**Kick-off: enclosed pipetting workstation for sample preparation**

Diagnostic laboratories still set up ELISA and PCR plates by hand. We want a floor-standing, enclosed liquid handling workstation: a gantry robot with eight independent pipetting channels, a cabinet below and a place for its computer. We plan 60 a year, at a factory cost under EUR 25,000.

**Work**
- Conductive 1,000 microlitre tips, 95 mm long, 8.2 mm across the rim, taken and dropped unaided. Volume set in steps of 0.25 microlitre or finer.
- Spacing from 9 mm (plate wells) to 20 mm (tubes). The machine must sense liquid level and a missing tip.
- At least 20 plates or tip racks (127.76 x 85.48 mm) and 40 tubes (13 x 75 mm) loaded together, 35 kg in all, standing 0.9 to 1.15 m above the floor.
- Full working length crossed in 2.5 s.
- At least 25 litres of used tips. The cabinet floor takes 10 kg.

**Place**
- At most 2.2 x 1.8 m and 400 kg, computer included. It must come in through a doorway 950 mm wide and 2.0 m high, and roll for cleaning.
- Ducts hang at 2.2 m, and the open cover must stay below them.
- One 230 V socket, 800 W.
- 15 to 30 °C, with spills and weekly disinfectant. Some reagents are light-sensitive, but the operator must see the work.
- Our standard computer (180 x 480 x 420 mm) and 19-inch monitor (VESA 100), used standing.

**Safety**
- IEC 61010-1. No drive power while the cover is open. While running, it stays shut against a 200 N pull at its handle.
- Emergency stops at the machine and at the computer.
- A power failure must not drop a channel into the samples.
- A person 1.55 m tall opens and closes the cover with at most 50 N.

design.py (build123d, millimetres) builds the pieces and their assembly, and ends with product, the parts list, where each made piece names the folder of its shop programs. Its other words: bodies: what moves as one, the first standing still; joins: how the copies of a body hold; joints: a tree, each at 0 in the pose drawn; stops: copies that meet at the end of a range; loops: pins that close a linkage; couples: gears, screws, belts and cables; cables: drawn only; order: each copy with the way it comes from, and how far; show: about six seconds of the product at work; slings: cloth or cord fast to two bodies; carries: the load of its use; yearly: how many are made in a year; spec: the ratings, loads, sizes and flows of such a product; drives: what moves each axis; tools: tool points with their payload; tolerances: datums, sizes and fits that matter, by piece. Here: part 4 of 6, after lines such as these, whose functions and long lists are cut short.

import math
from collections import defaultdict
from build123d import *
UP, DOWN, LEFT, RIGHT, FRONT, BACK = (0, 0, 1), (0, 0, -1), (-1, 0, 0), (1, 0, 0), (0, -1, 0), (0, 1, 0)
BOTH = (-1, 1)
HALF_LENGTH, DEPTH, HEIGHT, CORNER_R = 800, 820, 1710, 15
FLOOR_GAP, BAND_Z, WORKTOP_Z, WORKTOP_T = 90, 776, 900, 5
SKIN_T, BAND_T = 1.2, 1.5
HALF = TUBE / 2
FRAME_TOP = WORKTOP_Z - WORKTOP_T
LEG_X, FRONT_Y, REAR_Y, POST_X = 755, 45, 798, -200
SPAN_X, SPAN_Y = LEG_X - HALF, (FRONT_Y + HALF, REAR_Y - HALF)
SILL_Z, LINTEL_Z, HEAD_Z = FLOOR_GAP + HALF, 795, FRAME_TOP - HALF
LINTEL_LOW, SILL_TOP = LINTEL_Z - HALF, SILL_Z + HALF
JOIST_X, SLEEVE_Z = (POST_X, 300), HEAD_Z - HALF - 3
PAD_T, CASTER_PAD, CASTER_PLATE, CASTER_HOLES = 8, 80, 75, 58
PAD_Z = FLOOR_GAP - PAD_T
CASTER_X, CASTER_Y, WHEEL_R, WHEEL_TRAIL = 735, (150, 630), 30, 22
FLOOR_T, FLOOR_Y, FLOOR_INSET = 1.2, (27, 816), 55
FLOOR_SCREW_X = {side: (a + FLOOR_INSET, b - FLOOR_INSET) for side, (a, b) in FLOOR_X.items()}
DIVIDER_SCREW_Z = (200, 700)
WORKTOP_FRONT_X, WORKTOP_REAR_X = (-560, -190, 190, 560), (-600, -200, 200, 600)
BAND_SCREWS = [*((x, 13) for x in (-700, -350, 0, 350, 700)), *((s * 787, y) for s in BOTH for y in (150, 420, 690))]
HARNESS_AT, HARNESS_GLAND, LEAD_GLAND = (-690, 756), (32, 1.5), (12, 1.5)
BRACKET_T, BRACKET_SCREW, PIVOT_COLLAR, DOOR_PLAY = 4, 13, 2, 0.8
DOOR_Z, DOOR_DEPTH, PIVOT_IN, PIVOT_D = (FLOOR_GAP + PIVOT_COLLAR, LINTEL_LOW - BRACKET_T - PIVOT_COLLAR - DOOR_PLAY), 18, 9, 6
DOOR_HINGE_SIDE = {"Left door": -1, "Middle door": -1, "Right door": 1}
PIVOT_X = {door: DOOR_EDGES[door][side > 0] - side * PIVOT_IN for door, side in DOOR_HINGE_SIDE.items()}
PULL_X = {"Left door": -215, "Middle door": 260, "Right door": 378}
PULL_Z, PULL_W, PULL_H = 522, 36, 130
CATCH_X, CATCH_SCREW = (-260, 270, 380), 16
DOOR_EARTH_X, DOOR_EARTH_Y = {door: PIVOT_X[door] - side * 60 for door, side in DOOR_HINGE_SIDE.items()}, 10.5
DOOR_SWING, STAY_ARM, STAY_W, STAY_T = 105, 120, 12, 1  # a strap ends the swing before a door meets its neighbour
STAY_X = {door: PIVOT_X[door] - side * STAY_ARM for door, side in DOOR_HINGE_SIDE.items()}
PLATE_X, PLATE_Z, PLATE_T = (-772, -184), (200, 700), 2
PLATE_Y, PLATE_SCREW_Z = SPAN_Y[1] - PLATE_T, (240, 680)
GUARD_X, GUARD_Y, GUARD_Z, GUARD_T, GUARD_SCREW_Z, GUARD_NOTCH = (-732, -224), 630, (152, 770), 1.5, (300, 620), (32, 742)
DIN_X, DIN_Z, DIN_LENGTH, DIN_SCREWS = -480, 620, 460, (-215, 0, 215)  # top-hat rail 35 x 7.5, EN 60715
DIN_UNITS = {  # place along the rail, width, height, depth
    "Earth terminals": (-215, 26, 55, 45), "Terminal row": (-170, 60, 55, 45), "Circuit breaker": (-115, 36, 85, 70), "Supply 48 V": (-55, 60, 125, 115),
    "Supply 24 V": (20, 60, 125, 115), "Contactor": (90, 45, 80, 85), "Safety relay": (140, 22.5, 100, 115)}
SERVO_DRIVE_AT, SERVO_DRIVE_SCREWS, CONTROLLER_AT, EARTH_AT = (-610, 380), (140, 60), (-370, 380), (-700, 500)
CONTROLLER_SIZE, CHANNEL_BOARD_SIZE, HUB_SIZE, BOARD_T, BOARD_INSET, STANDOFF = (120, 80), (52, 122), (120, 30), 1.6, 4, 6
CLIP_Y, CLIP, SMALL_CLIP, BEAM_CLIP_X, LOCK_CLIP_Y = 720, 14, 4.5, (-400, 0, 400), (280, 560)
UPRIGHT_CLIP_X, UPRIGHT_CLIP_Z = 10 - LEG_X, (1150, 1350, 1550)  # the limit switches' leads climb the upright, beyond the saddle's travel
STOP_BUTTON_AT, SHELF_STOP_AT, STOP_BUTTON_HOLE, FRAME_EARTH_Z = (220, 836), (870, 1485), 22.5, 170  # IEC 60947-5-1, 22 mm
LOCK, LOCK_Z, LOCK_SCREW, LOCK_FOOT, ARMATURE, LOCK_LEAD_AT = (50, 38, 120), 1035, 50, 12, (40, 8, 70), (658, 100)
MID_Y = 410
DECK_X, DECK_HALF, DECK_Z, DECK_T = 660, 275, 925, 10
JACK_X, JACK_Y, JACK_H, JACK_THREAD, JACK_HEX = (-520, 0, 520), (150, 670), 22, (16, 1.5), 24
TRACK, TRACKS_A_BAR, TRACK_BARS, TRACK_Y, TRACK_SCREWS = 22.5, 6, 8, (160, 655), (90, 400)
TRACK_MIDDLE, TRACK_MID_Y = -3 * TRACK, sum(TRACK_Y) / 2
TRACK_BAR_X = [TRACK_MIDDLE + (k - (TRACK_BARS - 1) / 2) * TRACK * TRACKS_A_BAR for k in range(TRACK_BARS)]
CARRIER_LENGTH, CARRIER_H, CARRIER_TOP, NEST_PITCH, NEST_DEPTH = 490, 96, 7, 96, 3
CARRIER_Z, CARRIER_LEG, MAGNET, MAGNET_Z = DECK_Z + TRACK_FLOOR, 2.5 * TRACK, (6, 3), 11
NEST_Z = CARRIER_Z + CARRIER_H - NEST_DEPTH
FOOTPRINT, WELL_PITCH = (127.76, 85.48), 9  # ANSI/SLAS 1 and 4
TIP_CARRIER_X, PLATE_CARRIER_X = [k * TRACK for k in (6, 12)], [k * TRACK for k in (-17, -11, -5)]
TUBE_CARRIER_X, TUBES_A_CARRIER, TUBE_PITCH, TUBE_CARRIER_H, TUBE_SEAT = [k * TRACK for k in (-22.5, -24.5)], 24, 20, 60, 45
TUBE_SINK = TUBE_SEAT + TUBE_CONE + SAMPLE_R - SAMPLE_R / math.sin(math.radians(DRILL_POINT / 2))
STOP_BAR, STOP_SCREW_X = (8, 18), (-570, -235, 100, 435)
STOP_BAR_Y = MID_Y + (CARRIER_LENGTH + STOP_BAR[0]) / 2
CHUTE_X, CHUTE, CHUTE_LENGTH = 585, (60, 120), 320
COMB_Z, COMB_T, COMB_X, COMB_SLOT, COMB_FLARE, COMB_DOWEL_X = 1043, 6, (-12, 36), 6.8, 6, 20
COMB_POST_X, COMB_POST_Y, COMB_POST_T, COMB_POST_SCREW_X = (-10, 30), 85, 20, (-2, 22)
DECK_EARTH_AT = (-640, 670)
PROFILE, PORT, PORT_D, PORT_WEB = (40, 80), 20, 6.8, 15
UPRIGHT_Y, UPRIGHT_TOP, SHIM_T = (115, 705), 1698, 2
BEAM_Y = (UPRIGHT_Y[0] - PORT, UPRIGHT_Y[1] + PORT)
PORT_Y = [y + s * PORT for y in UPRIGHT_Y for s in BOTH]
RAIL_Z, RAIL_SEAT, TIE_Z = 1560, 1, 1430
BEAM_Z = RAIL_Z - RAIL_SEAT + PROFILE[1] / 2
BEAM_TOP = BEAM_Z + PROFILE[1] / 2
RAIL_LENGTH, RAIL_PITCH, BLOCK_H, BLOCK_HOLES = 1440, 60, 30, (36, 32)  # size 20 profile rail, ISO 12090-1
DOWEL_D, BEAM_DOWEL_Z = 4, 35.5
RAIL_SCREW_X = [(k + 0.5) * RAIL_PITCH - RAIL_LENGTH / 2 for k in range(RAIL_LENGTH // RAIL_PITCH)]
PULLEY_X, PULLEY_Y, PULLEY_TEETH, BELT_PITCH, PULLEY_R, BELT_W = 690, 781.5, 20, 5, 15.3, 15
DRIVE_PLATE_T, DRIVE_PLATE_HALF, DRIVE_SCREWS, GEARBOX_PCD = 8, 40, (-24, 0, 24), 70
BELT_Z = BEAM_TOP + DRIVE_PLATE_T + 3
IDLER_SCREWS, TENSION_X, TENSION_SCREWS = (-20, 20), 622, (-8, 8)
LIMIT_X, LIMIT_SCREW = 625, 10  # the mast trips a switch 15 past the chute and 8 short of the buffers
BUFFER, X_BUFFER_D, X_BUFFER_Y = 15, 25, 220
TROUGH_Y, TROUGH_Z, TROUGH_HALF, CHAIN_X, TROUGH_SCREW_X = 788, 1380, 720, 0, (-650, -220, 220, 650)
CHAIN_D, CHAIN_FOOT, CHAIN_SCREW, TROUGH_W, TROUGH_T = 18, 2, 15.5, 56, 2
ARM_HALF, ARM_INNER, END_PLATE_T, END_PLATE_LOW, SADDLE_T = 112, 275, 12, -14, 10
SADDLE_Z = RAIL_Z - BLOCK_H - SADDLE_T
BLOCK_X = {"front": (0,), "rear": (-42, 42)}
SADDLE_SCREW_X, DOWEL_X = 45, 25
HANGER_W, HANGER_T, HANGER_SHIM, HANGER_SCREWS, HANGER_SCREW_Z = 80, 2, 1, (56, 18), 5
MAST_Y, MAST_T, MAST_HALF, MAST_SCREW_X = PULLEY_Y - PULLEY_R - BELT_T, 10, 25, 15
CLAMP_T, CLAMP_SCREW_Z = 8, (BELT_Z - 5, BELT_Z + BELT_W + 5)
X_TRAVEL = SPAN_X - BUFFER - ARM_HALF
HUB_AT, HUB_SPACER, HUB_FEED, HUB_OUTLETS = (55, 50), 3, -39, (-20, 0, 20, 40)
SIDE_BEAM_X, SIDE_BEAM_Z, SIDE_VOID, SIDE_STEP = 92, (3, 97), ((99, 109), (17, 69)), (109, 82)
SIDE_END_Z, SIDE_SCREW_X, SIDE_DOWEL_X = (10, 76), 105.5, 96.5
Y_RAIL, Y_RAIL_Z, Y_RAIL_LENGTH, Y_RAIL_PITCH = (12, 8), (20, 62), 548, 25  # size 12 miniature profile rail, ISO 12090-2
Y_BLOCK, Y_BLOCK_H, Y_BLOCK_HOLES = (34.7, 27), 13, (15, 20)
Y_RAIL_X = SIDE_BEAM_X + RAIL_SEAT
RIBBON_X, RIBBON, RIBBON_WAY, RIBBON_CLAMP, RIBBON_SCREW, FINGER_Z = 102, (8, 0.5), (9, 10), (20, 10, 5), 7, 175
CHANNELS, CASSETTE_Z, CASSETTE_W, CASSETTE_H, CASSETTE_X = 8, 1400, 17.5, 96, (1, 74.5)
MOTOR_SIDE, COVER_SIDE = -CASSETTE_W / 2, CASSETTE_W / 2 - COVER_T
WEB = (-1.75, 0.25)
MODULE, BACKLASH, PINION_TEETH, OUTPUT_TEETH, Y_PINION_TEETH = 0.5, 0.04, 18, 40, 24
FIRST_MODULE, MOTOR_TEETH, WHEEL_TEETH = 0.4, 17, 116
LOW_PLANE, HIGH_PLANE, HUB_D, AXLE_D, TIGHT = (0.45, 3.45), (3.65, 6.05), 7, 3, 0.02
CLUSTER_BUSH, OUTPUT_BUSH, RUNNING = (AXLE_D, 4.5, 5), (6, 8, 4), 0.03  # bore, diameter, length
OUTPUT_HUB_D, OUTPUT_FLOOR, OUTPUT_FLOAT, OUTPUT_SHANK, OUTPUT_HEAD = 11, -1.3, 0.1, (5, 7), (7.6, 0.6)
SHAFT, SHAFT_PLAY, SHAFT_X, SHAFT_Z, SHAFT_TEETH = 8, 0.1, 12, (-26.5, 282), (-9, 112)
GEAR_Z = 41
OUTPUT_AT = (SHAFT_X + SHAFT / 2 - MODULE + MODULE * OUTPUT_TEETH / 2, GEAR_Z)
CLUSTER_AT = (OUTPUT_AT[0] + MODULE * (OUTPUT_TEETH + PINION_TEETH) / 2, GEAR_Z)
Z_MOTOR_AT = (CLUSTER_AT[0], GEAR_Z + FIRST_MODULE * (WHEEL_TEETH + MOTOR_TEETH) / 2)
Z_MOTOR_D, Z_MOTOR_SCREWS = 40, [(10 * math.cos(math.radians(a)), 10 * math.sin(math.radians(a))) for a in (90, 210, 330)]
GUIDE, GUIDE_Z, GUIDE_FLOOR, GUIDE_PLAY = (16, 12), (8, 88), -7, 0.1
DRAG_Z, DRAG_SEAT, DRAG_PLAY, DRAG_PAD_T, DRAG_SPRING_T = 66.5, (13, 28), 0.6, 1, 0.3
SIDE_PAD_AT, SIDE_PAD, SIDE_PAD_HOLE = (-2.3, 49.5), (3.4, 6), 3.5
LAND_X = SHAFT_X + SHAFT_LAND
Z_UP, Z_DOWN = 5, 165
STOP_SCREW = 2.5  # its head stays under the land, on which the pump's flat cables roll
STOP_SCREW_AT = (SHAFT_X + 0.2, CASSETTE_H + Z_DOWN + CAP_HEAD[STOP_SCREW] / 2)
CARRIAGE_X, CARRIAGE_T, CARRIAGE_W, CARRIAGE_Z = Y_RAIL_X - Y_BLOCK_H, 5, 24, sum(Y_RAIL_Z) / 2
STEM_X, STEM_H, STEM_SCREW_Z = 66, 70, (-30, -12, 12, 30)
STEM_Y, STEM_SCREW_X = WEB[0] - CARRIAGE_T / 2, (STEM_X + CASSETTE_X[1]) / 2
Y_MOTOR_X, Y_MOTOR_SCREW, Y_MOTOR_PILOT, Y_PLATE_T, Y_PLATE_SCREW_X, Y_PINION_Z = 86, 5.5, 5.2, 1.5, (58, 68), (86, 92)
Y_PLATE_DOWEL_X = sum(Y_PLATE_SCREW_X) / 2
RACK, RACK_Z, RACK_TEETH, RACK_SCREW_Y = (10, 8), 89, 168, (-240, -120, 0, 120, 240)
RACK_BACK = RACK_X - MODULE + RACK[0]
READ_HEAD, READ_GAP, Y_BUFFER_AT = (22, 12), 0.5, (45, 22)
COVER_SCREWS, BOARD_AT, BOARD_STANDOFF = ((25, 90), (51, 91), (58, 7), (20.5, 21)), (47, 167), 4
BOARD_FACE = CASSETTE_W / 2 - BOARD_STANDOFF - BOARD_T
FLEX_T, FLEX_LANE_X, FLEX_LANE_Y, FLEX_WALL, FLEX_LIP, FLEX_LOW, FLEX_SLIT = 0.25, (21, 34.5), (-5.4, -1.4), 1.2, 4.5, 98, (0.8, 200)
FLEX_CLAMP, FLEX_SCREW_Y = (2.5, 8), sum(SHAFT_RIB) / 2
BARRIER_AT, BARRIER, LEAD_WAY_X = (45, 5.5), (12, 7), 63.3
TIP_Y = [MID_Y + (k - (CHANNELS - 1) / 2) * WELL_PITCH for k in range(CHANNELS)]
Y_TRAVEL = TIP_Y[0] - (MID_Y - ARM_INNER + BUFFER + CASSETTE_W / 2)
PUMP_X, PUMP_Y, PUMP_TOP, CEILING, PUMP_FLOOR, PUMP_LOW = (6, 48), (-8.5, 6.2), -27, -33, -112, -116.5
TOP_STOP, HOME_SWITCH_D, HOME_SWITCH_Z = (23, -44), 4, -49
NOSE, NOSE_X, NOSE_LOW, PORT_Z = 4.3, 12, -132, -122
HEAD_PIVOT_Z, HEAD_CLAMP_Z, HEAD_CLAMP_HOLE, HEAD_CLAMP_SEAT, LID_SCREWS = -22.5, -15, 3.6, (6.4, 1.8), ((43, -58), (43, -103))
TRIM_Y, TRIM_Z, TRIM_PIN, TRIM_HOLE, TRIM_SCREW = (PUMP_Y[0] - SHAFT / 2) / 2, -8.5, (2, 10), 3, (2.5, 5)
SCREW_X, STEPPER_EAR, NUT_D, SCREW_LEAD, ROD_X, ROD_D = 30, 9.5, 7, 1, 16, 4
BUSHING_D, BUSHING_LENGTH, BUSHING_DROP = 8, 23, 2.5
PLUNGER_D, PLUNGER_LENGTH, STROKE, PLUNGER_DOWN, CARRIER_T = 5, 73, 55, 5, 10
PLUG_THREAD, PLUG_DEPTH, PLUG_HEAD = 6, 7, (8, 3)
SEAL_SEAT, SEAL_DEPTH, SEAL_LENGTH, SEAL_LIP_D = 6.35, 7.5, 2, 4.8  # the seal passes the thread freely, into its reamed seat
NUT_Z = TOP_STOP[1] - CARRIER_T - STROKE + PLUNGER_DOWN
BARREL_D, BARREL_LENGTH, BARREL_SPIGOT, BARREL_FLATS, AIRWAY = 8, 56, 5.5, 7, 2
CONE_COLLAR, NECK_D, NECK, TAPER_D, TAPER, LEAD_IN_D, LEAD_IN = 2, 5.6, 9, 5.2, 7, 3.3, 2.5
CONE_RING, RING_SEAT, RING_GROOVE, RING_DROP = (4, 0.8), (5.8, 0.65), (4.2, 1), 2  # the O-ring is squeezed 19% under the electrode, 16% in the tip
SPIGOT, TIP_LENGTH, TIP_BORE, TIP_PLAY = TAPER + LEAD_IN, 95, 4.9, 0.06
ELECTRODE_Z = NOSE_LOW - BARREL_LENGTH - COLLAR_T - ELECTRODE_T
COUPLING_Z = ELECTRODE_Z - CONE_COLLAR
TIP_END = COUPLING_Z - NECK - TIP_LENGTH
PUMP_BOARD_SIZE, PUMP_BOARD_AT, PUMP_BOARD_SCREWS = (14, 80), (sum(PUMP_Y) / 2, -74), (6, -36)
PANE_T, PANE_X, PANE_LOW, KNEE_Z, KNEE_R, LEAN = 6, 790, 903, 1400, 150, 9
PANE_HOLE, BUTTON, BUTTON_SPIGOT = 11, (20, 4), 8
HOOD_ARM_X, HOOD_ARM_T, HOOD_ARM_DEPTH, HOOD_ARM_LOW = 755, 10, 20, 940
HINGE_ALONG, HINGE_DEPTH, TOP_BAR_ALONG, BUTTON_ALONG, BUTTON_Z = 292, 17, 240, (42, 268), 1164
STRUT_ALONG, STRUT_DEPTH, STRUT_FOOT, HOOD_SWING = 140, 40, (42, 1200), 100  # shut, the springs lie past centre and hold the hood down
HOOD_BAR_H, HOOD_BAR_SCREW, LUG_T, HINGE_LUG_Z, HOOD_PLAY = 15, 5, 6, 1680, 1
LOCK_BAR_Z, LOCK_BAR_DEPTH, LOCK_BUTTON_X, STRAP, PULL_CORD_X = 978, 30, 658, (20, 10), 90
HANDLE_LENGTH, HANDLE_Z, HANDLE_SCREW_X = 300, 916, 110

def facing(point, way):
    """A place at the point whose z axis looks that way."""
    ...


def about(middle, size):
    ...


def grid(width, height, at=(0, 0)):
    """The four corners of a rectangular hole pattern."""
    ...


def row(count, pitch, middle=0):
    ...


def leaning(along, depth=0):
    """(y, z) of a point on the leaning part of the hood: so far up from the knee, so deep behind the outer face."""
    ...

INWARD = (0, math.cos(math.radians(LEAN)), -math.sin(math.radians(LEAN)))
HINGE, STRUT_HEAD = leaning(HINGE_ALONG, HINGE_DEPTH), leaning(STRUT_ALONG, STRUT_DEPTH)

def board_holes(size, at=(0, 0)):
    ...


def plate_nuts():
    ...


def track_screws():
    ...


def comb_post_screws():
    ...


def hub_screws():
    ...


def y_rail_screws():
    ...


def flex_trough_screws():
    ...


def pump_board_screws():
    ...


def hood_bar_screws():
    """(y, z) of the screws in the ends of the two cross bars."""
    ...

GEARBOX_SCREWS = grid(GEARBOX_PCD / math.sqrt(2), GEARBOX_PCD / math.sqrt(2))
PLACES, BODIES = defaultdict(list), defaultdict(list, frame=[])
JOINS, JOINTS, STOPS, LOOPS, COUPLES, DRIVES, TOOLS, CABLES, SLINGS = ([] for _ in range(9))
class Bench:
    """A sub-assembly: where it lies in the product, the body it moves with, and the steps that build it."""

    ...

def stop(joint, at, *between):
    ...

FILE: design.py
def couple(follows, drive, ratio, *between, **words):
    COUPLES.append({"follows": follows, "drive": drive, "ratio": ratio, "between": list(between), **words})


def half_turn(place, turned_round):
    return place * Rot(0, 0, 180 * bool(turned_round))


def on_feet(bench, points):
    for x, y in points:
        foot = Bench(f"foot {len(PLACES['Foot']) + 1}")
        foot.put("Foot", Pos(x, y, 0))
        foot.put("Foot nut", Pos(x, y, PAD_Z - 10.8), UP, 45)
        bench.mount(foot, DOWN, 35)


def on_casters(bench, points):
    for x, y in points:
        fork, wheel = (f"caster {len(PLACES['Caster plate']) + 1} {part}" for part in ("fork", "wheel"))
        bench.unit([("Caster plate", Pos(x, y, 0), "frame"), ("Caster fork", Pos(x, y, 0), fork), ("Caster wheel", Pos(x, y, 0), wheel)], DOWN, 20)
        bench.joint(fork, "hinge", "frame", (x, y, PAD_Z - 7.5), UP)
        bench.joint(wheel, "hinge", fork, (x, y - WHEEL_TRAIL, WHEEL_R), RIGHT)
    bench.screws("Cap", 6, 10, [(u, v, PAD_Z - 2.5) for at in points for u, v in grid(CASTER_HOLES, CASTER_HOLES, at)], DOWN)


def weld_frame(bench):
    weld = bench.weld
    front = weld("Front leg", (-LEG_X, FRONT_Y, 0))
    ends = (("Cross sill", SILL_Z), ("End lintel", LINTEL_Z), ("End head rail", HEAD_Z))
    left = [weld(piece, (-LEG_X, 0, z), BACK, front) for piece, z in ends]
    rear = weld("Rear leg", (-LEG_X, REAR_Y, 0), BACK, *left)
    fronts = [weld(piece, (0, FRONT_Y, z), RIGHT, front) for piece, z in (("Front sill", SILL_Z), ("Front lintel", LINTEL_Z), ("Front head rail", HEAD_Z))]
    rears = [weld(piece, (0, REAR_Y, z), RIGHT, rear) for piece, z in (("Rear sill", SILL_Z), ("Rear head rail", HEAD_Z))]
    legs = [weld("Front leg", (LEG_X, FRONT_Y, 0), RIGHT, *fronts), weld("Rear leg", (LEG_X, REAR_Y, 0), RIGHT, *rears)]
    right = [weld(piece, (LEG_X, 0, z), RIGHT, *legs) for piece, z in ends]
    for x in JOIST_X:
        weld("Cross sill", (x, 0, SILL_Z), DOWN, fronts[0], rears[0])
    bearers = [weld("Deck bearer", (x, 0, HEAD_Z), UP, fronts[2], rears[1]) for x in JACK_X]
    weld("Front post", (POST_X, FRONT_Y, 0), FRONT, *fronts[:2])
    weld("Rear post", (POST_X, REAR_Y, 0), BACK, *rears)
    feet = [(x, y) for x in (-LEG_X, POST_X, LEG_X) for y in (FRONT_Y, REAR_Y)]
    for at, under in zip(feet, (front, rear, fronts[0], rears[0], *legs)):
        weld("Foot pad", (*at, PAD_Z), DOWN, under)
    casters = [(s * CASTER_X, y) for s in BOTH for y in CASTER_Y]
    for x, y in casters:
        weld("Caster pad", (x, y, PAD_Z), DOWN, (left if x < 0 else right)[0])
    for s, rails in zip(BOTH, (left, right)):
        bench.sleeves("Bolt boss", [(s * LEG_X, y) for y in PORT_Y], rails[2])
    for x, bearer in zip(JACK_X, bearers):
        bench.put("Cable clip", facing((x, CLIP_Y, HEAD_Z - HALF), DOWN), DOWN, 10, by="glue", to=bearer)
    bench.earth_point((POST_X - HALF, REAR_Y, FRAME_EARTH_Z), LEFT)
    on_casters(bench, casters)
    on_feet(bench, feet)


def electrical_plate():
    bench = Bench("electrical plate")
    plate = bench.put("Electrical plate", Pos(0, PLATE_Y, 0))
    posts = board_holes(CONTROLLER_SIZE, CONTROLLER_AT)
    bench.several("Standoff", [facing((x, PLATE_Y + PLATE_T, z), FRONT) for x, z in posts], BACK, 10, by="press", to=plate)
    bench.several("Clinch nut M4", [facing((x, PLATE_Y + PLATE_T, z), BACK) for x, z in plate_nuts()], BACK, 5, by="press", to=plate)
    rail = bench.put("Mounting rail", Pos(DIN_X, PLATE_Y, DIN_Z), FRONT, 20)
    bench.screws("Button", 4, 6, [(DIN_X + x, PLATE_Y - 1, DIN_Z) for x in DIN_SCREWS], FRONT)
    for name, (x, width, *_) in DIN_UNITS.items():
        bench.put(name, Pos(DIN_X + x, PLATE_Y, DIN_Z), RIGHT, DIN_LENGTH / 2 - x + width, by="clamp", to=rail)
    bench.put("Servo drive", Pos(SERVO_DRIVE_AT[0], PLATE_Y, SERVO_DRIVE_AT[1]), FRONT, 20)
    bench.screws("Button", 4, 8, [(x, PLATE_Y - 4, z) for x, z in grid(*SERVO_DRIVE_SCREWS, SERVO_DRIVE_AT)], FRONT)
    seat = PLATE_Y + PLATE_T - STANDOFF
    bench.put("Controller board", facing((CONTROLLER_AT[0], seat, CONTROLLER_AT[1]), FRONT), FRONT, 20)
    bench.screws("Button", 3, 6, [(x, seat - BOARD_T, z) for x, z in posts], FRONT)
    bench.screws("Button", 4, 8, [bench.lug((EARTH_AT[0], PLATE_Y, EARTH_AT[1]), FRONT)], FRONT)
    return bench


def fit_cabinet(bench):
    for side, piece in (("left", "Left floor"), ("right", "Right floor")):
        bench.put(piece, Pos(0, 0, SILL_TOP), FRONT, DEPTH)
        bench.frame_screws([(x, y, SILL_TOP + FLOOR_T) for x in FLOOR_SCREW_X[side] for y in (FRONT_Y, REAR_Y)], UP, FLOOR_T)
    bench.put("Divider", Pos(POST_X + HALF, 0, 0), FRONT, DEPTH)
    bench.frame_screws([(POST_X + HALF + SKIN_T, y, z) for y in (FRONT_Y, REAR_Y) for z in DIVIDER_SCREW_Z], RIGHT, SKIN_T)
    bench.mount(electrical_plate(), [(0, -12, 0), (-620, 0, 0)])
    bench.frame_screws([(x, PLATE_Y, z) for x in (-LEG_X, POST_X) for z in PLATE_SCREW_Z], FRONT, PLATE_T, via=[(0, -200, 0), (-620, 0, 0)])
    bench.put("Electrics cover", way=[(0, -170, 0), (-620, 0, 0)])
    bench.frame_screws([(x, PLATE_Y - GUARD_T, z) for x in (-LEG_X, POST_X) for z in GUARD_SCREW_Z], FRONT, PLATE_T + GUARD_T, via=[(0, -200, 0), (-620, 0, 0)])
    bench.put("Waste bin", Pos(CHUTE_X - 30, MID_Y, SILL_TOP + FLOOR_T), [(0, 0, 6), (0, -700, 0)], by="rests", to="Right floor-1")


def hang_doors(bench):
    catches = bench.several("Door catch", [Pos(x, FRONT_Y, LINTEL_LOW) for x in CATCH_X], FRONT, 70)
    bench.frame_screws([(x + s * CATCH_SCREW, FRONT_Y, LINTEL_LOW - 3) for x in CATCH_X for s in BOTH], DOWN, 3)
    for (name, side), catch in zip(DOOR_HINGE_SIDE.items(), catches):
        x, body = PIVOT_X[name], name.lower()

        def bracket(label, under, pivot, way):
            group = Bench(f"{body} {label} pivot")
            plate = group.put("Pivot bracket", Pos(x, PIVOT_IN, under))
            group.put("Door pivot", facing((x, PIVOT_IN, pivot), way), way, 10, by="press", to=plate)
            bench.mount(group, [(0, 0, -20), (side * -30, 0, 0), (0, -90, 0)])
            bench.frame_screws([(x + s * BRACKET_SCREW, FRONT_Y, under) for s in BOTH], DOWN, BRACKET_T, via=[(side * -30, 0, 0), (0, -90, 0)])

        bracket("upper", LINTEL_LOW - BRACKET_T, LINTEL_LOW - BRACKET_T, DOWN)
        bench.earth_point((DOOR_EARTH_X[name], FRONT_Y, LINTEL_LOW), DOWN)
        leaf = Bench(body, body)
        sheet = leaf.put(name, Pos(x, PIVOT_IN, 0))
        pull = leaf.put("Door pull", Pos(PULL_X[name], 0, PULL_Z), FRONT, 20, by="snap", to=sheet)
        leaf.stud((DOOR_EARTH_X[name], DOOR_EARTH_Y, DOOR_Z[1] - SKIN_T), DOWN)
        stay = leaf.stud((STAY_X[name], DOOR_EARTH_Y, DOOR_Z[1] - SKIN_T), DOWN, Pos(STAY_X[name], 0, 0))
        bench.mount(leaf, [(0, 0, -7), (0, -60, 0)])
        bracket("lower", FLOOR_GAP - BRACKET_T, FLOOR_GAP, UP)
        bench.frame_screws([(STAY_X[name], FRONT_Y, LINTEL_LOW - STAY_T)], DOWN, STAY_T, via=[(0, 0, -140), (0, -80, 0)])
        bench.steps[-1]["aside"] = {part: [0, -300, 0] for part in (sheet, pull)}  # the door stands open meanwhile
        SLINGS.append([stay, "frame", body])
        bench.joint(body, "hinge", "frame", (x, PIVOT_IN, PULL_Z), (0, 0, side), range=[0, DOOR_SWING], holds_by="hand")  # shut, its magnetic catch holds it
        stop(body, 0, sheet, catch)


def fit_worktop(bench):
    top = Bench("worktop")
    sheet = top.put("Worktop", Pos(0, 0, WORKTOP_Z))
    top.put("Band", Pos(0, 0, BAND_Z), DOWN, 20)
    top.screws("Button", 4, 6, [(x, y, FRAME_TOP - BAND_T) for x, y in BAND_SCREWS], DOWN)
    top.put("Harness gland", Pos(*HARNESS_AT, WORKTOP_Z), UP, 20)
    top.put("Harness gland nut", facing((*HARNESS_AT, FRAME_TOP), DOWN), DOWN, 15)
    top.several("Lead gland", [Pos(s * LOCK_LEAD_AT[0], LOCK_LEAD_AT[1], WORKTOP_Z) for s in BOTH], UP, 15)
    top.several("Small cable clip", [facing((s * LOCK_LEAD_AT[0], y, FRAME_TOP), DOWN) * Rot(0, 0, 90) for s in BOTH for y in LOCK_CLIP_Y], DOWN, 10, by="glue", to=sheet)
    bench.mount(top, UP, 140)
    bench.frame_screws([(x, FRONT_Y, WORKTOP_Z) for x in WORKTOP_FRONT_X], UP, WORKTOP_T)
    for s in BOTH:
        bench.put("Stop button", facing((s * HALF_LENGTH, *STOP_BUTTON_AT), (s, 0, 0)), (s, 0, 0), 50)
        bench.put("Ring nut", facing((s * (HALF_LENGTH - BAND_T), *STOP_BUTTON_AT), (-s, 0, 0)), (-s, 0, 0), 80)


def fit_deck(bench):
    deck, jacks = Bench("deck"), [(x, y) for x in JACK_X for y in JACK_Y]
    deck.put("Deck", Pos(0, 0, DECK_Z))
    deck.several("Deck jack", [Pos(x, y, WORKTOP_Z) for x, y in jacks], DOWN, 15)
    for y in about(MID_Y, 2 * COMB_POST_Y):
        post = deck.put("Comb post", Pos(CHUTE_X, y, DECK_Z), UP, 15)
        deck.put("Comb dowel", Pos(CHUTE_X + COMB_DOWEL_X, y, COMB_Z - 9), UP, 15, by="press", to=post)
    deck.screws("Cap", 6, 20, [(x, y, DECK_Z - DECK_T) for x, y in comb_post_screws()], DOWN)
    deck.several("Track bar", [Pos(x, TRACK_MID_Y, CARRIER_Z) for x in TRACK_BAR_X], UP, 15)
    deck.screws("Countersunk", 3, 8, [(x, y, CARRIER_Z) for x, y in track_screws()], UP)
    deck.put("Carrier stop", Pos(0, STOP_BAR_Y, DECK_Z), UP, 15)
    deck.screws("Cap", 4, 25, [(x, STOP_BAR_Y, DECK_Z + STOP_BAR[1]) for x in STOP_SCREW_X], UP)
    deck.screws("Button", 4, 10, [deck.lug((*DECK_EARTH_AT, DECK_Z), UP)], UP)
    bench.mount(deck, UP, 120)
    bench.frame_screws([(x, y, WORKTOP_Z + JACK_H) for x, y in jacks], UP, JACK_H + WORKTOP_T, 45)
    chute = Bench("chute")
    duct = chute.put("Chute", Pos(CHUTE_X, MID_Y, DECK_Z + 6))
    rim = chute.put("Chute rim", Pos(CHUTE_X, MID_Y, DECK_Z), UP, 15, by="weld", to=duct)  # TIG
    bench.mount(chute, UP, CHUTE_LENGTH + 10)
    JOINS.append([rim, "Deck-1", "rests"])
    bench.put("Tip comb", Pos(CHUTE_X, MID_Y, COMB_Z), UP, 20)
    bench.several("Thumb screw", [Pos(CHUTE_X, MID_Y + s * COMB_POST_Y, COMB_Z + COMB_T) for s in BOTH], UP, 18)


def load_deck(bench):
    def slide_in(piece, x, legs, by):
        """It stands on the tracks under its legs, and a magnet in the end of each holds it on the stop."""
        group = Bench(f"{piece.lower()} {len(PLACES[piece]) + 1}")
        carrier = group.put(piece, Pos(x, MID_Y, CARRIER_Z))
        magnets = group.several("Magnet", [facing((x + leg, MID_Y + CARRIER_LENGTH / 2, CARRIER_Z + MAGNET_Z), FRONT) for leg in legs], BACK, 5, by=by, to=carrier)
        bench.mount(group, FRONT, CARRIER_LENGTH + 20)
        JOINS.extend([magnet, "Carrier stop-1", "magnet"] for magnet in magnets)
        JOINS.extend([carrier, f"Track bar-{k + 1}", "rests"] for k, middle in enumerate(TRACK_BAR_X) if any(abs(x + leg - middle) < TRACK * TRACKS_A_BAR / 2 for leg in legs))
        return carrier

    nests = row(5, NEST_PITCH, MID_Y)
    loads = [{1: "Tip rack", 2: "Tip rack"}, {2: "Tip rack"}, {2: "Reagent trough"}, dict.fromkeys((0, 1, 2, 3), "Microplate"), dict.fromkeys((1, 2), "Microplate")]
    for x, load in zip(TIP_CARRIER_X + PLATE_CARRIER_X, loads):
        carrier = slide_in("Plate carrier", x, about(0, 2 * CARRIER_LEG), "glue")
        for nest, piece in load.items():
            bench.put(piece, Pos(x, nests[nest], NEST_Z), [(0, 0, 110 if piece == "Tip rack" else 25), (0, -nests[nest] - 50, 0)], by="rests", to=carrier)
    carriers = [slide_in("Tube carrier", x, [0], "press") for x in TUBE_CARRIER_X]
    bench.several("Sample tube", [Pos(TUBE_CARRIER_X[0], y, CARRIER_Z + TUBE_CARRIER_H - TUBE_SINK) for y in row(CHANNELS, TUBE_PITCH, MID_Y)], UP, 50, by="rests", to=carriers[0])


def across(at, y, turn=0):
    """A place in the cassette for a part whose own z lies across it."""
    return Pos(at[0], y, at[1]) * Rot(-90, 0, 0) * Rot(0, 0, turn)


def pump(n, place):
    head, plunger, spindle = f"pump {n}", f"plunger {n}", f"lead screw {n}"
    bench = Bench(head, head, place)
    body = bench.put("Pump body")
    bench.put("Plunger seal", Pos(0, 0, PUMP_FLOOR - SEAL_DEPTH), UP, 10)
    gland = bench.put("Gland", Pos(0, 0, PUMP_FLOOR), UP, 10)
    barrel = bench.put("Barrel", Pos(0, 0, NOSE_LOW), DOWN, 10, by="glue", to=body)  # screwed in; the bond is anaerobic thread sealant
    bench.put("Lead sleeve", way=DOWN, travel=BARREL_LENGTH, by="glue", to=barrel)
    insulator = bench.put("Insulator", Pos(0, 0, NOSE_LOW - BARREL_LENGTH), DOWN, 10, by="glue", to=barrel)
    bench.put("Electrode", Pos(0, 0, ELECTRODE_Z), DOWN, 12, by="glue", to=insulator)
    coupling = Bench(f"tip coupling {n}", head, place)
    coupling.put("Tip cone", Pos(0, 0, COUPLING_Z))
    coupling.put("Cone ring", Pos(0, 0, ELECTRODE_Z - RING_SEAT[1] / 2), UP, 5)
    grip = coupling.put("Cone ring", Pos(0, 0, COUPLING_Z - NECK - RING_DROP), DOWN, SPIGOT)
    bench.mount(coupling, DOWN, 8)
    bench.put("Plunger switch", facing((PUMP_X[1], 0, HOME_SWITCH_Z), LEFT), RIGHT, 12, by="glue", to=body)
    bench.put("Pressure sensor", Pos(NOSE_X, 0, PORT_Z), RIGHT, 45, by="glue", to=body)
    runner = Bench(f"plunger carrier {n}", plunger, place)
    carrier = runner.put("Plunger carrier", Pos(0, 0, NUT_Z))
    runner.put("Ball bushing", Pos(ROD_X, 0, NUT_Z - BUSHING_DROP), UP, 15, by="glue", to=carrier)
    bench.mount(runner, BACK, 15)
    bench.put("Guide rod", Pos(ROD_X, 0, PUMP_LOW + 0.5), UP, 92, by="press", to=body)
    piston, top = Bench(plunger, plunger, place), NUT_Z + CARRIER_T
    piston.put("Plunger", Pos(0, 0, top - PLUG_DEPTH))
    piston.put("Plunger plug", Pos(0, 0, top), UP, 10)
    piston.screws("Cap", 3, 16, [(0, 0, top + PLUG_HEAD[1])], UP)
    bench.mount(piston, UP, PLUNGER_LENGTH + CARRIER_T)
    motor, spindle_copy, drive_nut = bench.unit([("Plunger stepper", Pos(SCREW_X, 0, PUMP_TOP), head), ("Lead screw", Pos(SCREW_X, 0, PUMP_TOP), spindle), ("Lead nut", Pos(SCREW_X, 0, NUT_Z), plunger)], UP, 90)
    bench.screws("Cap", 2, 5, [(SCREW_X + s * STEPPER_EAR, 0, PUMP_TOP + 1) for s in BOTH], UP)
    bench.put("Home pin", Pos(BARRIER_AT[0], 0, PUMP_TOP - 6), UP, 10, by="press", to=body)
    bench.put("Pump lid", Pos(0, PUMP_Y[1], 0), BACK, 10)
    bench.screws("Button", 2.5, 6, [(x, PUMP_Y[1] + 1, z) for x, z in LID_SCREWS], BACK)
    bench.several("Hub spacer", [facing((PUMP_X[1], y, z), RIGHT) for y, z in pump_board_screws()], RIGHT, 5)
    bench.put("Pump board", facing((PUMP_X[1] + HUB_SPACER, *PUMP_BOARD_AT), RIGHT), RIGHT, 10)
    bench.screws("Button", 3, 10, [(PUMP_X[1] + HUB_SPACER + BOARD_T, y, z) for y, z in pump_board_screws()], RIGHT)
    tip = bench.put("Tip", Pos(0, 0, COUPLING_Z - NECK), DOWN, 12, by="press", to=grip)
    bench.joint(plunger, "slide", head, (0, 0, PUMP_FLOOR), UP, range=[-PLUNGER_DOWN, STROKE - PLUNGER_DOWN])
    bench.joint(spindle, "hinge", head, (SCREW_X, 0, PUMP_TOP + 7), UP)
    stop(plunger, -PLUNGER_DOWN, carrier, gland)
    stop(plunger, STROKE - PLUNGER_DOWN, carrier, body)
    couple(spindle, plunger, -360 / SCREW_LEAD, spindle_copy, drive_nut, unit=True)
    # 4 and 6 mN m through a screw of 38% efficiency; the seal takes 2 N, 6 N after a rest; the bushing rolls. A full step is 0.1 microlitre, and the driver cuts it in eight
    DRIVES.append({"joint": plunger, "by": [motor, spindle_copy], "rated": 9, "peak": 14, "speed": 25})
    TOOLS.append({"on": tip, "at": bench.point((0, 0, TIP_END)), "payload_kg": 0.001})
    return bench


def y_drive(n, place, offset, rack):
    carriage, pinion = f"channel {n}", f"y pinion {n}"
    bench, top, pitch_r = Bench(f"y drive {n}", carriage, place), CASSETTE_H + Y_PLATE_T, MODULE * Y_PINION_TEETH / 2
    bench.put("Y motor plate", Pos(0, 0, CASSETTE_H))
    meshed = Rot(0, 0, -math.degrees(offset / pitch_r))
    motor, shaft = bench.unit([("Y motor", Pos(Y_MOTOR_X, 0, top), carriage), ("Y motor shaft", Pos(Y_MOTOR_X, 0, top) * meshed, pinion)], UP, 15)
    bench.screws("Cap", 2, 4, [(Y_MOTOR_X + s * Y_MOTOR_SCREW, 0, CASSETTE_H) for s in BOTH], DOWN)
    gear = bench.put("Y pinion", Pos(Y_MOTOR_X, 0, Y_PINION_Z[0]) * meshed, DOWN, 10, pinion, "glue", shaft)
    bench.joint(pinion, "hinge", carriage, (Y_MOTOR_X, 0, top), UP)
    couple(pinion, f"y{n}", -bench.way(BACK)[1] * math.degrees(1 / pitch_r), gear, rack)
    DRIVES.append({"joint": f"y{n}", "by": [motor, shaft], "rated": 15, "peak": 30, "speed": 400})
    return bench


def on_upper_rail(n):
    """A block is as long as two cassettes are thick, so neighbours in a row take the two rails in turn."""
    return (n - 1) // 2 % 2

def channel(n):
    """Odd channels form the right row; even ones are the same unit, turned round."""
    carriage, head, lift, left = f"channel {n}", f"pump {n}", f"z{n}", n % 2 == 0
    place = half_turn(Pos(0, TIP_Y[n - 1], CASSETTE_Z), left)
    bench = Bench(carriage, carriage, place)
    rotor, cluster, output = (f"z {part} {n}" for part in ("rotor", "cluster", "output"))
    cassette = bench.put("Cassette")
    bench.put("Motor plate dowel", Pos(Y_PLATE_DOWEL_X, 0, CASSETTE_H - 4), UP, 8, by="press", to=cassette)
    bench.put("Gear axle", across(CLUSTER_AT, WEB[1]), BACK, 16, by="press", to=cassette)
    bench.several("Z guide", [Pos(SHAFT_X, 0, z) for z in GUIDE_Z], BACK, 16)
    bench.put("Side spring", facing((LAND_X + SIDE_PAD[1], *SIDE_PAD_AT), RIGHT), LEFT, 30)
    bench.put("Side pad", facing((LAND_X, *SIDE_PAD_AT), RIGHT), LEFT, 30)
    shaft = bench.put("Z shaft", Pos(SHAFT_X, 0, GEAR_Z), UP, CASSETTE_H - SHAFT_Z[0] + 5, head)
    stop_screw, = bench.screws("Cap", STOP_SCREW, 8, [(STOP_SCREW_AT[0], -SHAFT / 2, STOP_SCREW_AT[1])], FRONT, head)
    rib, clamp_z = SHAFT_X + SHAFT / 2, SHAFT_Z[1] - FLEX_CLAMP[1] / 2
    bench.put("Flex clamp", Pos(rib, 0, clamp_z), RIGHT, 10, head)
    bench.screws("Button", 2.5, 5, [(rib + FLEX_CLAMP[0], FLEX_SCREW_Y, clamp_z)], RIGHT, head)
    half_tooth, meshed = 180 / PINION_TEETH, 90 - 180 / MOTOR_TEETH
    stator, motor_shaft = bench.unit([("Z stator", across(Z_MOTOR_AT, WEB[0]), carriage), ("Z rotor", across(Z_MOTOR_AT, WEB[0], meshed), rotor)], FRONT, 18)
    bench.screws("Cap", 2, 4, [(Z_MOTOR_AT[0] + x, WEB[1], Z_MOTOR_AT[1] + z) for x, z in Z_MOTOR_SCREWS], BACK)
    pinion = bench.put("Motor pinion", across(Z_MOTOR_AT, HIGH_PLANE[1] - 4.5, meshed), BACK, 8, rotor, "glue", motor_shaft)
    idler = Bench(output, output, place)
    gear = idler.put("Output gear", across(OUTPUT_AT, LOW_PLANE[1]) * Rot(180, 0, 0))
    idler.put("Output bush", across(OUTPUT_AT, OUTPUT_FLOOR + OUTPUT_FLOAT / 2), FRONT, 6, by="press", to=gear)
    bench.mount(idler, BACK, 10)
    bench.put("Output axle", across(OUTPUT_AT, OUTPUT_FLOOR), BACK, 16, by="press", to=cassette)
    pair = Bench(cluster, cluster, place)
    small = pair.put("Cluster pinion", across(CLUSTER_AT, LOW_PLANE[0], half_tooth))
    wheel = pair.put("Cluster wheel", across(CLUSTER_AT, HIGH_PLANE[0]), BACK, 5, by="press", to=small)
    pair.put("Cluster bush", across(CLUSTER_AT, (LOW_PLANE[0] + HIGH_PLANE[1] - CLUSTER_BUSH[2]) / 2), BACK, 8, by="press", to=small)
    bench.mount(pair, BACK, 8)
    bench.put("Light barrier", Pos(BARRIER_AT[0], 0, BARRIER_AT[1]), FRONT, 15, by="glue", to=cassette)
    bench.put("Read head", Pos(SIDE_BEAM_X - 1 - READ_GAP, 0, CARRIAGE_Z), BACK, 10, by="glue", to=cassette)
    bench.mount(y_drive(n, place, (TIP_Y[n - 1] - MID_Y) * (-1 if left else 1), f"Y rack-{1 + left}"), UP, 15)
    bench.screws("Cap", 3, 8, [(x, 0, CASSETTE_H + Y_PLATE_T) for x in Y_PLATE_SCREW_X], UP)
    bench.put("Drag pad", Pos(SHAFT_X, SHAFT / 2, DRAG_Z), BACK, 5)
    bench.put("Drag spring", Pos(SHAFT_X, SHAFT / 2 + DRAG_PAD_T, DRAG_Z), BACK, 5)  # its ends stand 0.7 proud until the cover is screwed down
    cover, posts = Bench(f"cover {n}", carriage, place), board_holes(CHANNEL_BOARD_SIZE, BOARD_AT)
    sheet = cover.put("Cassette cover")
    cover.several("Short standoff", [facing((x, CASSETTE_W / 2, z), FRONT) for x, z in posts], BACK, 10, by="press", to=sheet)
    cover.put("Channel board", facing((BOARD_AT[0], BOARD_FACE + BOARD_T, BOARD_AT[1]), FRONT), FRONT, 10)
    cover.screws("Button", 3, 5, [(x, BOARD_FACE, z) for x, z in posts if (x, z) not in flex_trough_screws()], FRONT)
    cover.put("Flex trough", way=FRONT, travel=15)
    cover.screws("Countersunk", 3, 10, [(x, FLEX_LANE_Y[1], z) for x, z in flex_trough_screws()], FRONT)
    cover.put("Ribbon clamp", facing((RIBBON_X, COVER_SIDE, FINGER_Z), FRONT), FRONT, 10)
    cover.screws("Button", 3, 8, [(RIBBON_X + s * RIBBON_SCREW, COVER_SIDE - RIBBON_CLAMP[2], FINGER_Z) for s in BOTH], FRONT)
    bench.mount(cover, BACK, 20)
    bench.screws("Countersunk", 3, 8, [(x, CASSETTE_W / 2, z) for x, z in COVER_SCREWS], BACK)
    bench.mount(pump(n, place), DOWN, 40)
    # On the finished arm each tip cone is brought on the line of a gauge bar, within 0.1: a twelfth of a turn of the set screw moves its point 0.5
    bench.screws("Countersunk", 3, 12, [(STOP_SCREW_AT[0], PUMP_Y[0], HEAD_PIVOT_Z)], FRONT, head)
    bench.put("Trim pin", across((STOP_SCREW_AT[0], TRIM_Z), PUMP_Y[0] + 0.2), FRONT, TRIM_PIN[1] + 2, head, "press", shaft)
    bench.screws("Set", *TRIM_SCREW, [(STOP_SCREW_AT[0] - TRIM_PIN[0] / 2 - TRIM_SCREW[1], TRIM_Y, TRIM_Z)], LEFT, head)
    bench.screws("Button", 3, 10, [(STOP_SCREW_AT[0], PUMP_Y[0] + HEAD_CLAMP_SEAT[1], HEAD_CLAMP_Z)], FRONT, head)

    # The channels cannot pass each other: each has its whole range only as its neighbours give way
    JOINTS.append({"name": f"y{n}", "type": "slide", "on": "arm", "moves": carriage, "at": bench.point((Y_RAIL_X - Y_RAIL[1] / 2, STEM_Y, Y_RAIL_Z[on_upper_rail(n)])), "axis": BACK, "range": [-Y_TRAVEL, Y_TRAVEL]})
    bench.joint(lift, "slide", carriage, (SHAFT_X, 0, GEAR_Z), UP, head, range=[-Z_DOWN, Z_UP])
    for name, at in ((output, OUTPUT_AT), (cluster, CLUSTER_AT), (rotor, Z_MOTOR_AT)):
        bench.joint(name, "hinge", carriage, (at[0], LOW_PLANE[0], at[1]), BACK)
    stop(lift, -Z_DOWN, stop_screw, cassette)
    stop(lift, Z_UP, f"Pump body-{len(PLACES['Pump body'])}", cassette)
    couple(output, lift, math.degrees(2 / (MODULE * OUTPUT_TEETH)), gear, shaft)
    couple(cluster, output, -OUTPUT_TEETH / PINION_TEETH, small, gear)
    couple(rotor, cluster, -WHEEL_TEETH / MOTOR_TEETH, pinion, wheel)
    DRIVES.append({"joint": lift, "by": [stator, motor_shaft], "rated": 30, "peak": 60, "speed": 300})  # 30 mN m x 116/17 / 4.5 mm x 0.8, less the drag pad's 6 N; peak at 1.5 A
    return bench


def channel_row(units, left):
    """A side beam with its four channels. Each comes off by itself: push its neighbours away, and undo the four screws in its stem."""
    place = half_turn(Pos(0, MID_Y, CASSETTE_Z), left)
    bench = Bench(f"{'left' if left else 'right'} row", "arm", place)
    along = {n: (TIP_Y[n - 1] - MID_Y) * (-1 if left else 1) + STEM_Y for n in units if n % 2 != left}
    beam = bench.put("Side beam")
    bench.put("Y rack", Pos(RACK_BACK, 0, RACK_Z), LEFT, 15)
    bench.screws("Countersunk", 3, 12, [(SIDE_STEP[0], y, RACK_Z) for y in RACK_SCREW_Y], RIGHT)
    bench.put("Magnetic tape", Pos(SIDE_BEAM_X, 0, CARRIAGE_Z), LEFT, 10, by="glue", to=beam)
    for upper, z in enumerate(Y_RAIL_Z):
        _, *blocks = bench.unit([("Y rail", Pos(Y_RAIL_X, 0, z), "arm"), *(("Y block", Pos(Y_RAIL_X, y, z), f"channel {n}") for n, y in along.items() if on_upper_rail(n) == upper)], LEFT, 20)
        for s in BOTH:  # the blocks are pushed to the other half meanwhile
            bench.screws("Cap", 3, 8, [(Y_RAIL_X - 3.5, y, z) for y in y_rail_screws() if y * s > 0], LEFT)
            bench.steps[-1]["aside"] = {name: bench.way((0, -s * 120, 0)) for name in blocks}
    for n in sorted(along, key=along.get, reverse=True):
        body, y, upper = f"channel {n}", along[n], on_upper_rail(n)
        bench.put("Y carriage", Pos(0, y, CARRIAGE_Z) * Rot(180 * upper, 0, 0), LEFT, 100, body)
        bench.screws("Button", 3, 6, [(CARRIAGE_X - CARRIAGE_T + 2, u, z) for u, z in grid(*Y_BLOCK_HOLES, (y, Y_RAIL_Z[upper]))], LEFT, body)
        bench.mount(units[n], LEFT, 120)
        bench.screws("Button", 3, 10, [(STEM_SCREW_X, y - CARRIAGE_T / 2, CARRIAGE_Z + z) for z in STEM_SCREW_Z], FRONT, body)
    return bench


def arm():
    bench, units = Bench("arm", "arm"), {n: channel(n) for n in range(1, CHANNELS + 1)}

    def end_plate(s):
        """s: -1 at the front, 1 at the rear."""
        group = Bench(f"{'rear' if s > 0 else 'front'} end plate", "arm", half_turn(Pos(0, MID_Y + s * ARM_INNER, CASSETTE_Z), s > 0))
        plate, top, rail = group.put("End plate"), SADDLE_Z - CASSETTE_Z, ARM_INNER + MID_Y - BEAM_Y[1]
        group.put("Buffer post", facing((-Y_BUFFER_AT[0], 0, Y_BUFFER_AT[1]), BACK), BACK, 15)
        group.several("Buffer", [facing((t * Y_BUFFER_AT[0], y, Y_BUFFER_AT[1]), BACK) for t, y in zip(BOTH, (WELL_PITCH, 0))], BACK, 12)
        if s > 0:
            group.several("Saddle dowel", [Pos(t * DOWEL_X, -END_PLATE_T / 2, top - 8) for t in BOTH], UP, 10, by="press", to=plate)
            group.put("Rear saddle", Pos(0, rail, top) * Rot(0, 0, 180), UP, 12)
            group.screws("Cap", 5, 20, [(t * SADDLE_SCREW_X, -END_PLATE_T / 2, top + SADDLE_T) for t in BOTH], UP)
        else:
            group.put("Saddle shim", Pos(0, -END_PLATE_T, HANGER_SCREW_Z), FRONT, 10)
            group.put("Front saddle", Pos(0, rail, 0), FRONT, 10)
            group.screws("Button", 5, 12, [(x, -END_PLATE_T - HANGER_SHIM - HANGER_T, z) for x, z in grid(*HANGER_SCREWS, (0, HANGER_SCREW_Z))], FRONT)
        return group

    def pin_beam(s, side):
        """The dowels are driven in from outside, before the screws are tightened."""
        face, out = MID_Y + s * (ARM_INNER + END_PLATE_T), (0, s, 0)
        bench.several("Beam dowel", [facing((side * SIDE_DOWEL_X, face, CASSETTE_Z + z), (0, -s, 0)) for z in SIDE_END_Z], out, 22, by="press", to=f"Side beam-{1 + (side < 0)}")
        bench.screws("Cap", 5, 20, [(side * SIDE_SCREW_X, face, CASSETTE_Z + z) for z in SIDE_END_Z], out)

    bench.mount(end_plate(1), None)
    for side in (1, -1):
        bench.mount(channel_row(units, side < 0), (side, 0, 0), 130)
        pin_beam(1, side)
    bench.mount(end_plate(-1), FRONT, 60)
    for side in BOTH:
        pin_beam(-1, side)
    y, z = MID_Y + ARM_INNER + END_PLATE_T / 2, CASSETTE_Z + SIDE_BEAM_Z[1] + RIBBON_CLAMP[2]
    bench.several("Ribbon clamp", [facing((s * RIBBON_X, y, z), DOWN) for s in BOTH], UP, 40)
    bench.screws("Button", 3, 10, [(s * RIBBON_X + t * RIBBON_SCREW, y, z) for s in BOTH for t in BOTH], UP)
    bench.put("Mast", Pos(0, MAST_Y, 0), UP, 20)
    bench.screws("Cap", 5, 20, [(s * MAST_SCREW_X, MAST_Y - MAST_T / 2, SADDLE_Z) for s in BOTH], DOWN)
    chain_end(bench, (0, TROUGH_Y, SADDLE_Z), DOWN)
    return bench


def chain_end(bench, point, way):
    bench.put("Chain bracket", facing(point, way), way, 30)
    bench.screws("Button", 4, 8, [Vector(point) + Vector(way) * CHAIN_FOOT + (0, s * CHAIN_SCREW, 0) for s in BOTH], way)


def fit_hubs(bench):
    """On the back of the rear end plate, where nothing can strike them."""
    face = MID_Y + ARM_INNER + END_PLATE_T
    for s in BOTH:
        screws = [(s * x, CASSETTE_Z + z) for x, z in hub_screws()]
        bench.several("Hub spacer", [facing((x, face, z), BACK) for x, z in screws], BACK, 5, "arm")
        bench.put("Hub board", Location(Plane((s * HUB_AT[0], face + HUB_SPACER, CASSETTE_Z + HUB_AT[1]), x_dir=(0, 0, s), z_dir=BACK)), BACK, 130, "arm")
        bench.screws("Button", 3, 10, [(x, face + HUB_SPACER + BOARD_T, z) for x, z in screws], BACK, "arm")


def gantry():
    """The metal screws of gantry, arm and channels go in with medium thread lock."""
    bench = Bench("gantry")

    def beam(end, y):
        group = Bench(f"{end} beam")
        profile = group.put(f"{end.capitalize()} beam", Pos(0, y, BEAM_Z))
        for s in BOTH:
            group.several("Beam dowel", [facing((s * (SPAN_X - 10), y, BEAM_Z + t * BEAM_DOWEL_Z), (s, 0, 0)) for t in BOTH], (s, 0, 0), 12, by="press", to=profile)
        _, *blocks = group.unit([("X rail", Pos(0, y, RAIL_Z), "frame"), *(("X block", Pos(x, y, RAIL_Z), "arm") for x in BLOCK_X[end])], DOWN, 20)
        for s in BOTH:  # the blocks are pushed to the other half meanwhile
            group.screws("Cap", 5, 16, [(x, y, RAIL_Z - 9) for x in RAIL_SCREW_X if x * s > 0], DOWN)
            group.steps[-1]["aside"] = {name: [-s * 200, 0, 0] for name in blocks}
        return group

    def end_frame(s):
        group, x = Bench(f"{'right' if s > 0 else 'left'} end frame"), s * LEG_X
        group.put("Tie", half_turn(Pos(x, MID_Y, TIE_Z), s < 0))
        for piece, y, t in zip(("Front upright", "Rear upright"), UPRIGHT_Y, BOTH):
            group.put(piece, Pos(x, y, 0), (0, t, 0), 20)
            group.screws("Cap", 8, 100, [(x, y + t * PROFILE[1] / 2, TIE_Z + u * PORT) for u in BOTH], (0, t, 0))
        group.several("X buffer", [facing((s * SPAN_X, MID_Y + t * X_BUFFER_Y, TIE_Z + PORT), (-s, 0, 0)) for t in BOTH], (-s, 0, 0), 12)  # a side beam meets them full face: 4 mm stop the arm from 700 mm/s
        front = UPRIGHT_Y[0] - PROFILE[1] / 2
        group.put("Guard lock", Pos(x, front, LOCK_Z), FRONT, 20)
        group.screws("Cap", 5, 20, [(x, front - LOCK_FOOT, LOCK_Z + t * LOCK_SCREW) for t in BOTH], FRONT, via=[(0, -20, 0)])
        for piece, z in (("Hinge lug", HINGE_LUG_Z), ("Strut lug", STRUT_FOOT[1])):
            group.put(piece, Pos(s * (SPAN_X - LUG_T / 2), 0, 0), (-s, 0, 0), 10)
            group.screws("Cap", 5, 16, [(s * (SPAN_X - LUG_T), y, z) for y in PORT_Y[:2]], (-s, 0, 0))
        group.put("Hinge spacer", facing((s * SPAN_X, *HINGE), (s, 0, 0)), (s, 0, 0), 10)
        group.screws("Cap", 6, 12, [(s * (SPAN_X - LUG_T), *HINGE)], (-s, 0, 0))
        return group

    def beam_bolts(s):
        bench.screws("Cap", 8, 60, [(s * (LEG_X + PROFILE[0] / 2), y, BEAM_Z + t * PORT) for y in BEAM_Y for t in BOTH], (s, 0, 0))

    bench.mount(end_frame(-1), None)
    for end, y in zip(BLOCK_X, BEAM_Y):
        bench.mount(beam(end, y), RIGHT, 40)
    beam_bolts(-1)
    bench.mount(end_frame(1), RIGHT, 40)
    beam_bolts(1)

    drive, top = Bench("x drive"), BEAM_TOP + DRIVE_PLATE_T
    seat = Pos(-PULLEY_X, PULLEY_Y, BEAM_TOP)
    drive.put("Motor plate", seat)
    motor, shaft = drive.unit([("X motor", seat, "frame"), ("X motor shaft", seat, "x pulley")], DOWN, 45)
    drive.screws("Cap", 5, 16, [(x - PULLEY_X, y + PULLEY_Y, top) for x, y in GEARBOX_SCREWS], UP)
    pulley = drive.put("Drive pulley", Pos(-PULLEY_X, PULLEY_Y, BELT_Z), UP, 30, "x pulley")
    drive.screws("Set", 4, 4, [(-PULLEY_X, PULLEY_Y + 13, BELT_Z + BELT_W + 6.5)], BACK, "x pulley")
    bench.mount(drive, BACK, 60)
    bench.screws("Cap", 5, 16, [(x - PULLEY_X, BEAM_Y[1], top) for x in DRIVE_SCREWS], UP)
    bench.put("Idler plate", Pos(PULLEY_X, PULLEY_Y, BEAM_TOP), UP, 20)
    bench.screws("Cap", 5, 16, [(x + PULLEY_X, BEAM_Y[1], top) for x in IDLER_SCREWS], UP)
    _, idler = bench.unit([("Idler sleeve", Pos(PULLEY_X, PULLEY_Y, top), "frame"), ("Idler pulley", Pos(PULLEY_X, PULLEY_Y, BELT_Z), "x idler")], UP, 20)
    bench.screws("Cap", 8, 30, [(PULLEY_X, PULLEY_Y, top + 22)], UP)
    belt = bench.put("X belt", Pos(0, PULLEY_Y, BELT_Z), in_place="wound")
    tensioner = Bench("tensioner")
    tensioner.put("Tension block", Pos(TENSION_X, BEAM_Y[1], BEAM_TOP))
    tensioner.screws("Button", 4, 45, [(PULLEY_X - DRIVE_PLATE_HALF - 45, BEAM_Y[1] + 11, BEAM_TOP + DRIVE_PLATE_T / 2)], LEFT)
    bench.mount(tensioner, UP, 40)
    bench.screws("Cap", 5, 16, [(x + TENSION_X, BEAM_Y[1], top) for x in TENSION_SCREWS], UP)
    back = BEAM_Y[1] + PROFILE[0] / 2
    bench.several("Limit switch", [Pos(s * LIMIT_X, back, BEAM_Z - PORT) for s in BOTH], BACK, 10)
    bench.screws("Button", 3, 10, [(s * LIMIT_X + t * LIMIT_SCREW, back + 4, BEAM_Z - PORT) for s in BOTH for t in BOTH], BACK)
    bench.several("Small cable clip", [facing((x, back, BEAM_Z + 12), BACK) for x in BEAM_CLIP_X], BACK, 10, by="glue", to="Rear beam-1")
    bench.several("Cable clip", [facing((UPRIGHT_CLIP_X, back, z), BACK) * Rot(0, 0, 90) for z in UPRIGHT_CLIP_Z], BACK, 10, by="glue", to="Rear upright-1")

    bench.mount(arm(), DOWN, 170)
    bench.screws("Cap", 5, 16, [(u, v, SADDLE_Z) for x in BLOCK_X["rear"] for u, v in grid(*BLOCK_HOLES, (x, BEAM_Y[1]))], DOWN, "arm")
    bench.screws("Button", 5, 8, [(u, v, SADDLE_Z + SADDLE_T - HANGER_T) for u, v in grid(*BLOCK_HOLES, (0, BEAM_Y[0]))], DOWN, "arm")
    fit_hubs(bench)
    clamp = bench.put("Belt clamp", Pos(0, MAST_Y, BELT_Z), [(0, 6, 0), (0, 0, 40)], body="arm")
    bench.screws("Cap", 4, 16, [(s * MAST_SCREW_X, MAST_Y + CLAMP_T, z) for s in BOTH for z in CLAMP_SCREW_Z], BACK, "arm")

    bench.joint("x", "slide", "frame", (0, BEAM_Y[1], RAIL_Z - 10), RIGHT, "arm", range=[-X_TRAVEL, X_TRAVEL])
    bench.joint("x pulley", "hinge", "frame", (-PULLEY_X, PULLEY_Y, BEAM_TOP), UP)
    bench.joint("x idler", "hinge", "frame", (PULLEY_X, PULLEY_Y, BELT_Z + BELT_W / 2), UP)
    couple("x pulley", "x", 360 / (PULLEY_TEETH * BELT_PITCH), pulley, clamp, belt=belt)
    COUPLES.append({"follows": "x idler", "drive": "x pulley", "between": [idler, pulley], "belt": belt})
    DRIVES.append({"joint": "x", "by": [motor, shaft], "rated": 180, "peak": 400, "speed": 700})
    return bench


def buttons(bench, points, way, length, body=None):
    """Buttons that lie on a pane at the points, and their screws."""
    bench.several("Pane button", [facing(point, way) for point in points], way, 10, body)
    bench.screws("Countersunk", 5, length, [Vector(point) + Vector(way) * BUTTON[1] for point in points], way, body)


def hood():
    bench, x, outward = Bench("hood", "hood"), HOOD_ARM_X + HOOD_ARM_T / 2, tuple(-v for v in INWARD)
    middle, strap = PANE_T + HOOD_ARM_DEPTH / 2, PANE_T + BUTTON[1]
    bench.put("Front pane")
    bench.several("Pane button", [facing((s * HANDLE_SCREW_X, PANE_T, HANDLE_Z), BACK) for s in BOTH], BACK, 10)
    frame = Bench("hood frame", "hood")
    arms = [frame.put("Hood arm", Pos(-x, 0, 0))]
    frame.put("Lock bar", Pos(0, middle, LOCK_BAR_Z), RIGHT, 20)
    frame.put("Hood bar", Pos(0, *leaning(TOP_BAR_ALONG, middle)) * Rot(-LEAN, 0, 0), RIGHT, 20)
    frame.screws("Cap", 4, 20, [(-x - HOOD_ARM_T / 2, y, z) for y, z in hood_bar_screws()], LEFT)
    arms.append(frame.put("Hood arm", Pos(x, 0, 0), RIGHT, 20))
    frame.screws("Cap", 4, 20, [(x + HOOD_ARM_T / 2, y, z) for y, z in hood_bar_screws()], RIGHT)
    for s, hood_arm in zip(BOTH, arms):
        frame.put("Hinge bush", facing((s * HOOD_ARM_X, *HINGE), (s, 0, 0)), (s, 0, 0), 12, by="press", to=hood_arm)
    frame.several("Handle strap", [Pos(s * HANDLE_SCREW_X, strap, HANDLE_Z) for s in BOTH], DOWN, 10)
    frame.screws("Cap", 5, 25, [(s * HANDLE_SCREW_X, strap + STRAP[1] / 2, LOCK_BAR_Z + HOOD_BAR_H / 2) for s in BOTH], UP)
    frame.several("Guard target", [Pos(s * x, PANE_T + HOOD_ARM_DEPTH, LOCK_Z) for s in BOTH], BACK, 10)
    frame.screws("Countersunk", 5, 20, [(s * x, UPRIGHT_Y[0] - PROFILE[1] / 2 - LOCK[1], LOCK_Z) for s in BOTH], BACK)
    bench.mount(frame, BACK, 80)
    buttons(bench, [(s * x, 0, BUTTON_Z) for s in BOTH], FRONT, 20)
    buttons(bench, [(s * x, *leaning(along)) for s in BOTH for along in BUTTON_ALONG], outward, 20)
    buttons(bench, [(s * LOCK_BUTTON_X, 0, LOCK_BAR_Z) for s in BOTH], FRONT, 20)
    bench.put("Hood handle", Pos(0, 0, HANDLE_Z), FRONT, 10)
    bench.screws("Countersunk", 5, 25, [(s * HANDLE_SCREW_X, strap + STRAP[1], HANDLE_Z) for s in BOTH], BACK)
    # A knotted cord, by which the raised hood is drawn down from 1740 mm
    cord, knot = PANE_T + LOCK_BAR_DEPTH - 6, LOCK_BAR_Z + HOOD_BAR_H / 2
    bench.cable(4, "black rubber", (-PULL_CORD_X, cord, knot), (-PULL_CORD_X, cord, PANE_LOW + 4), (PULL_CORD_X, cord, PANE_LOW + 4), (PULL_CORD_X, cord, knot))
    return bench
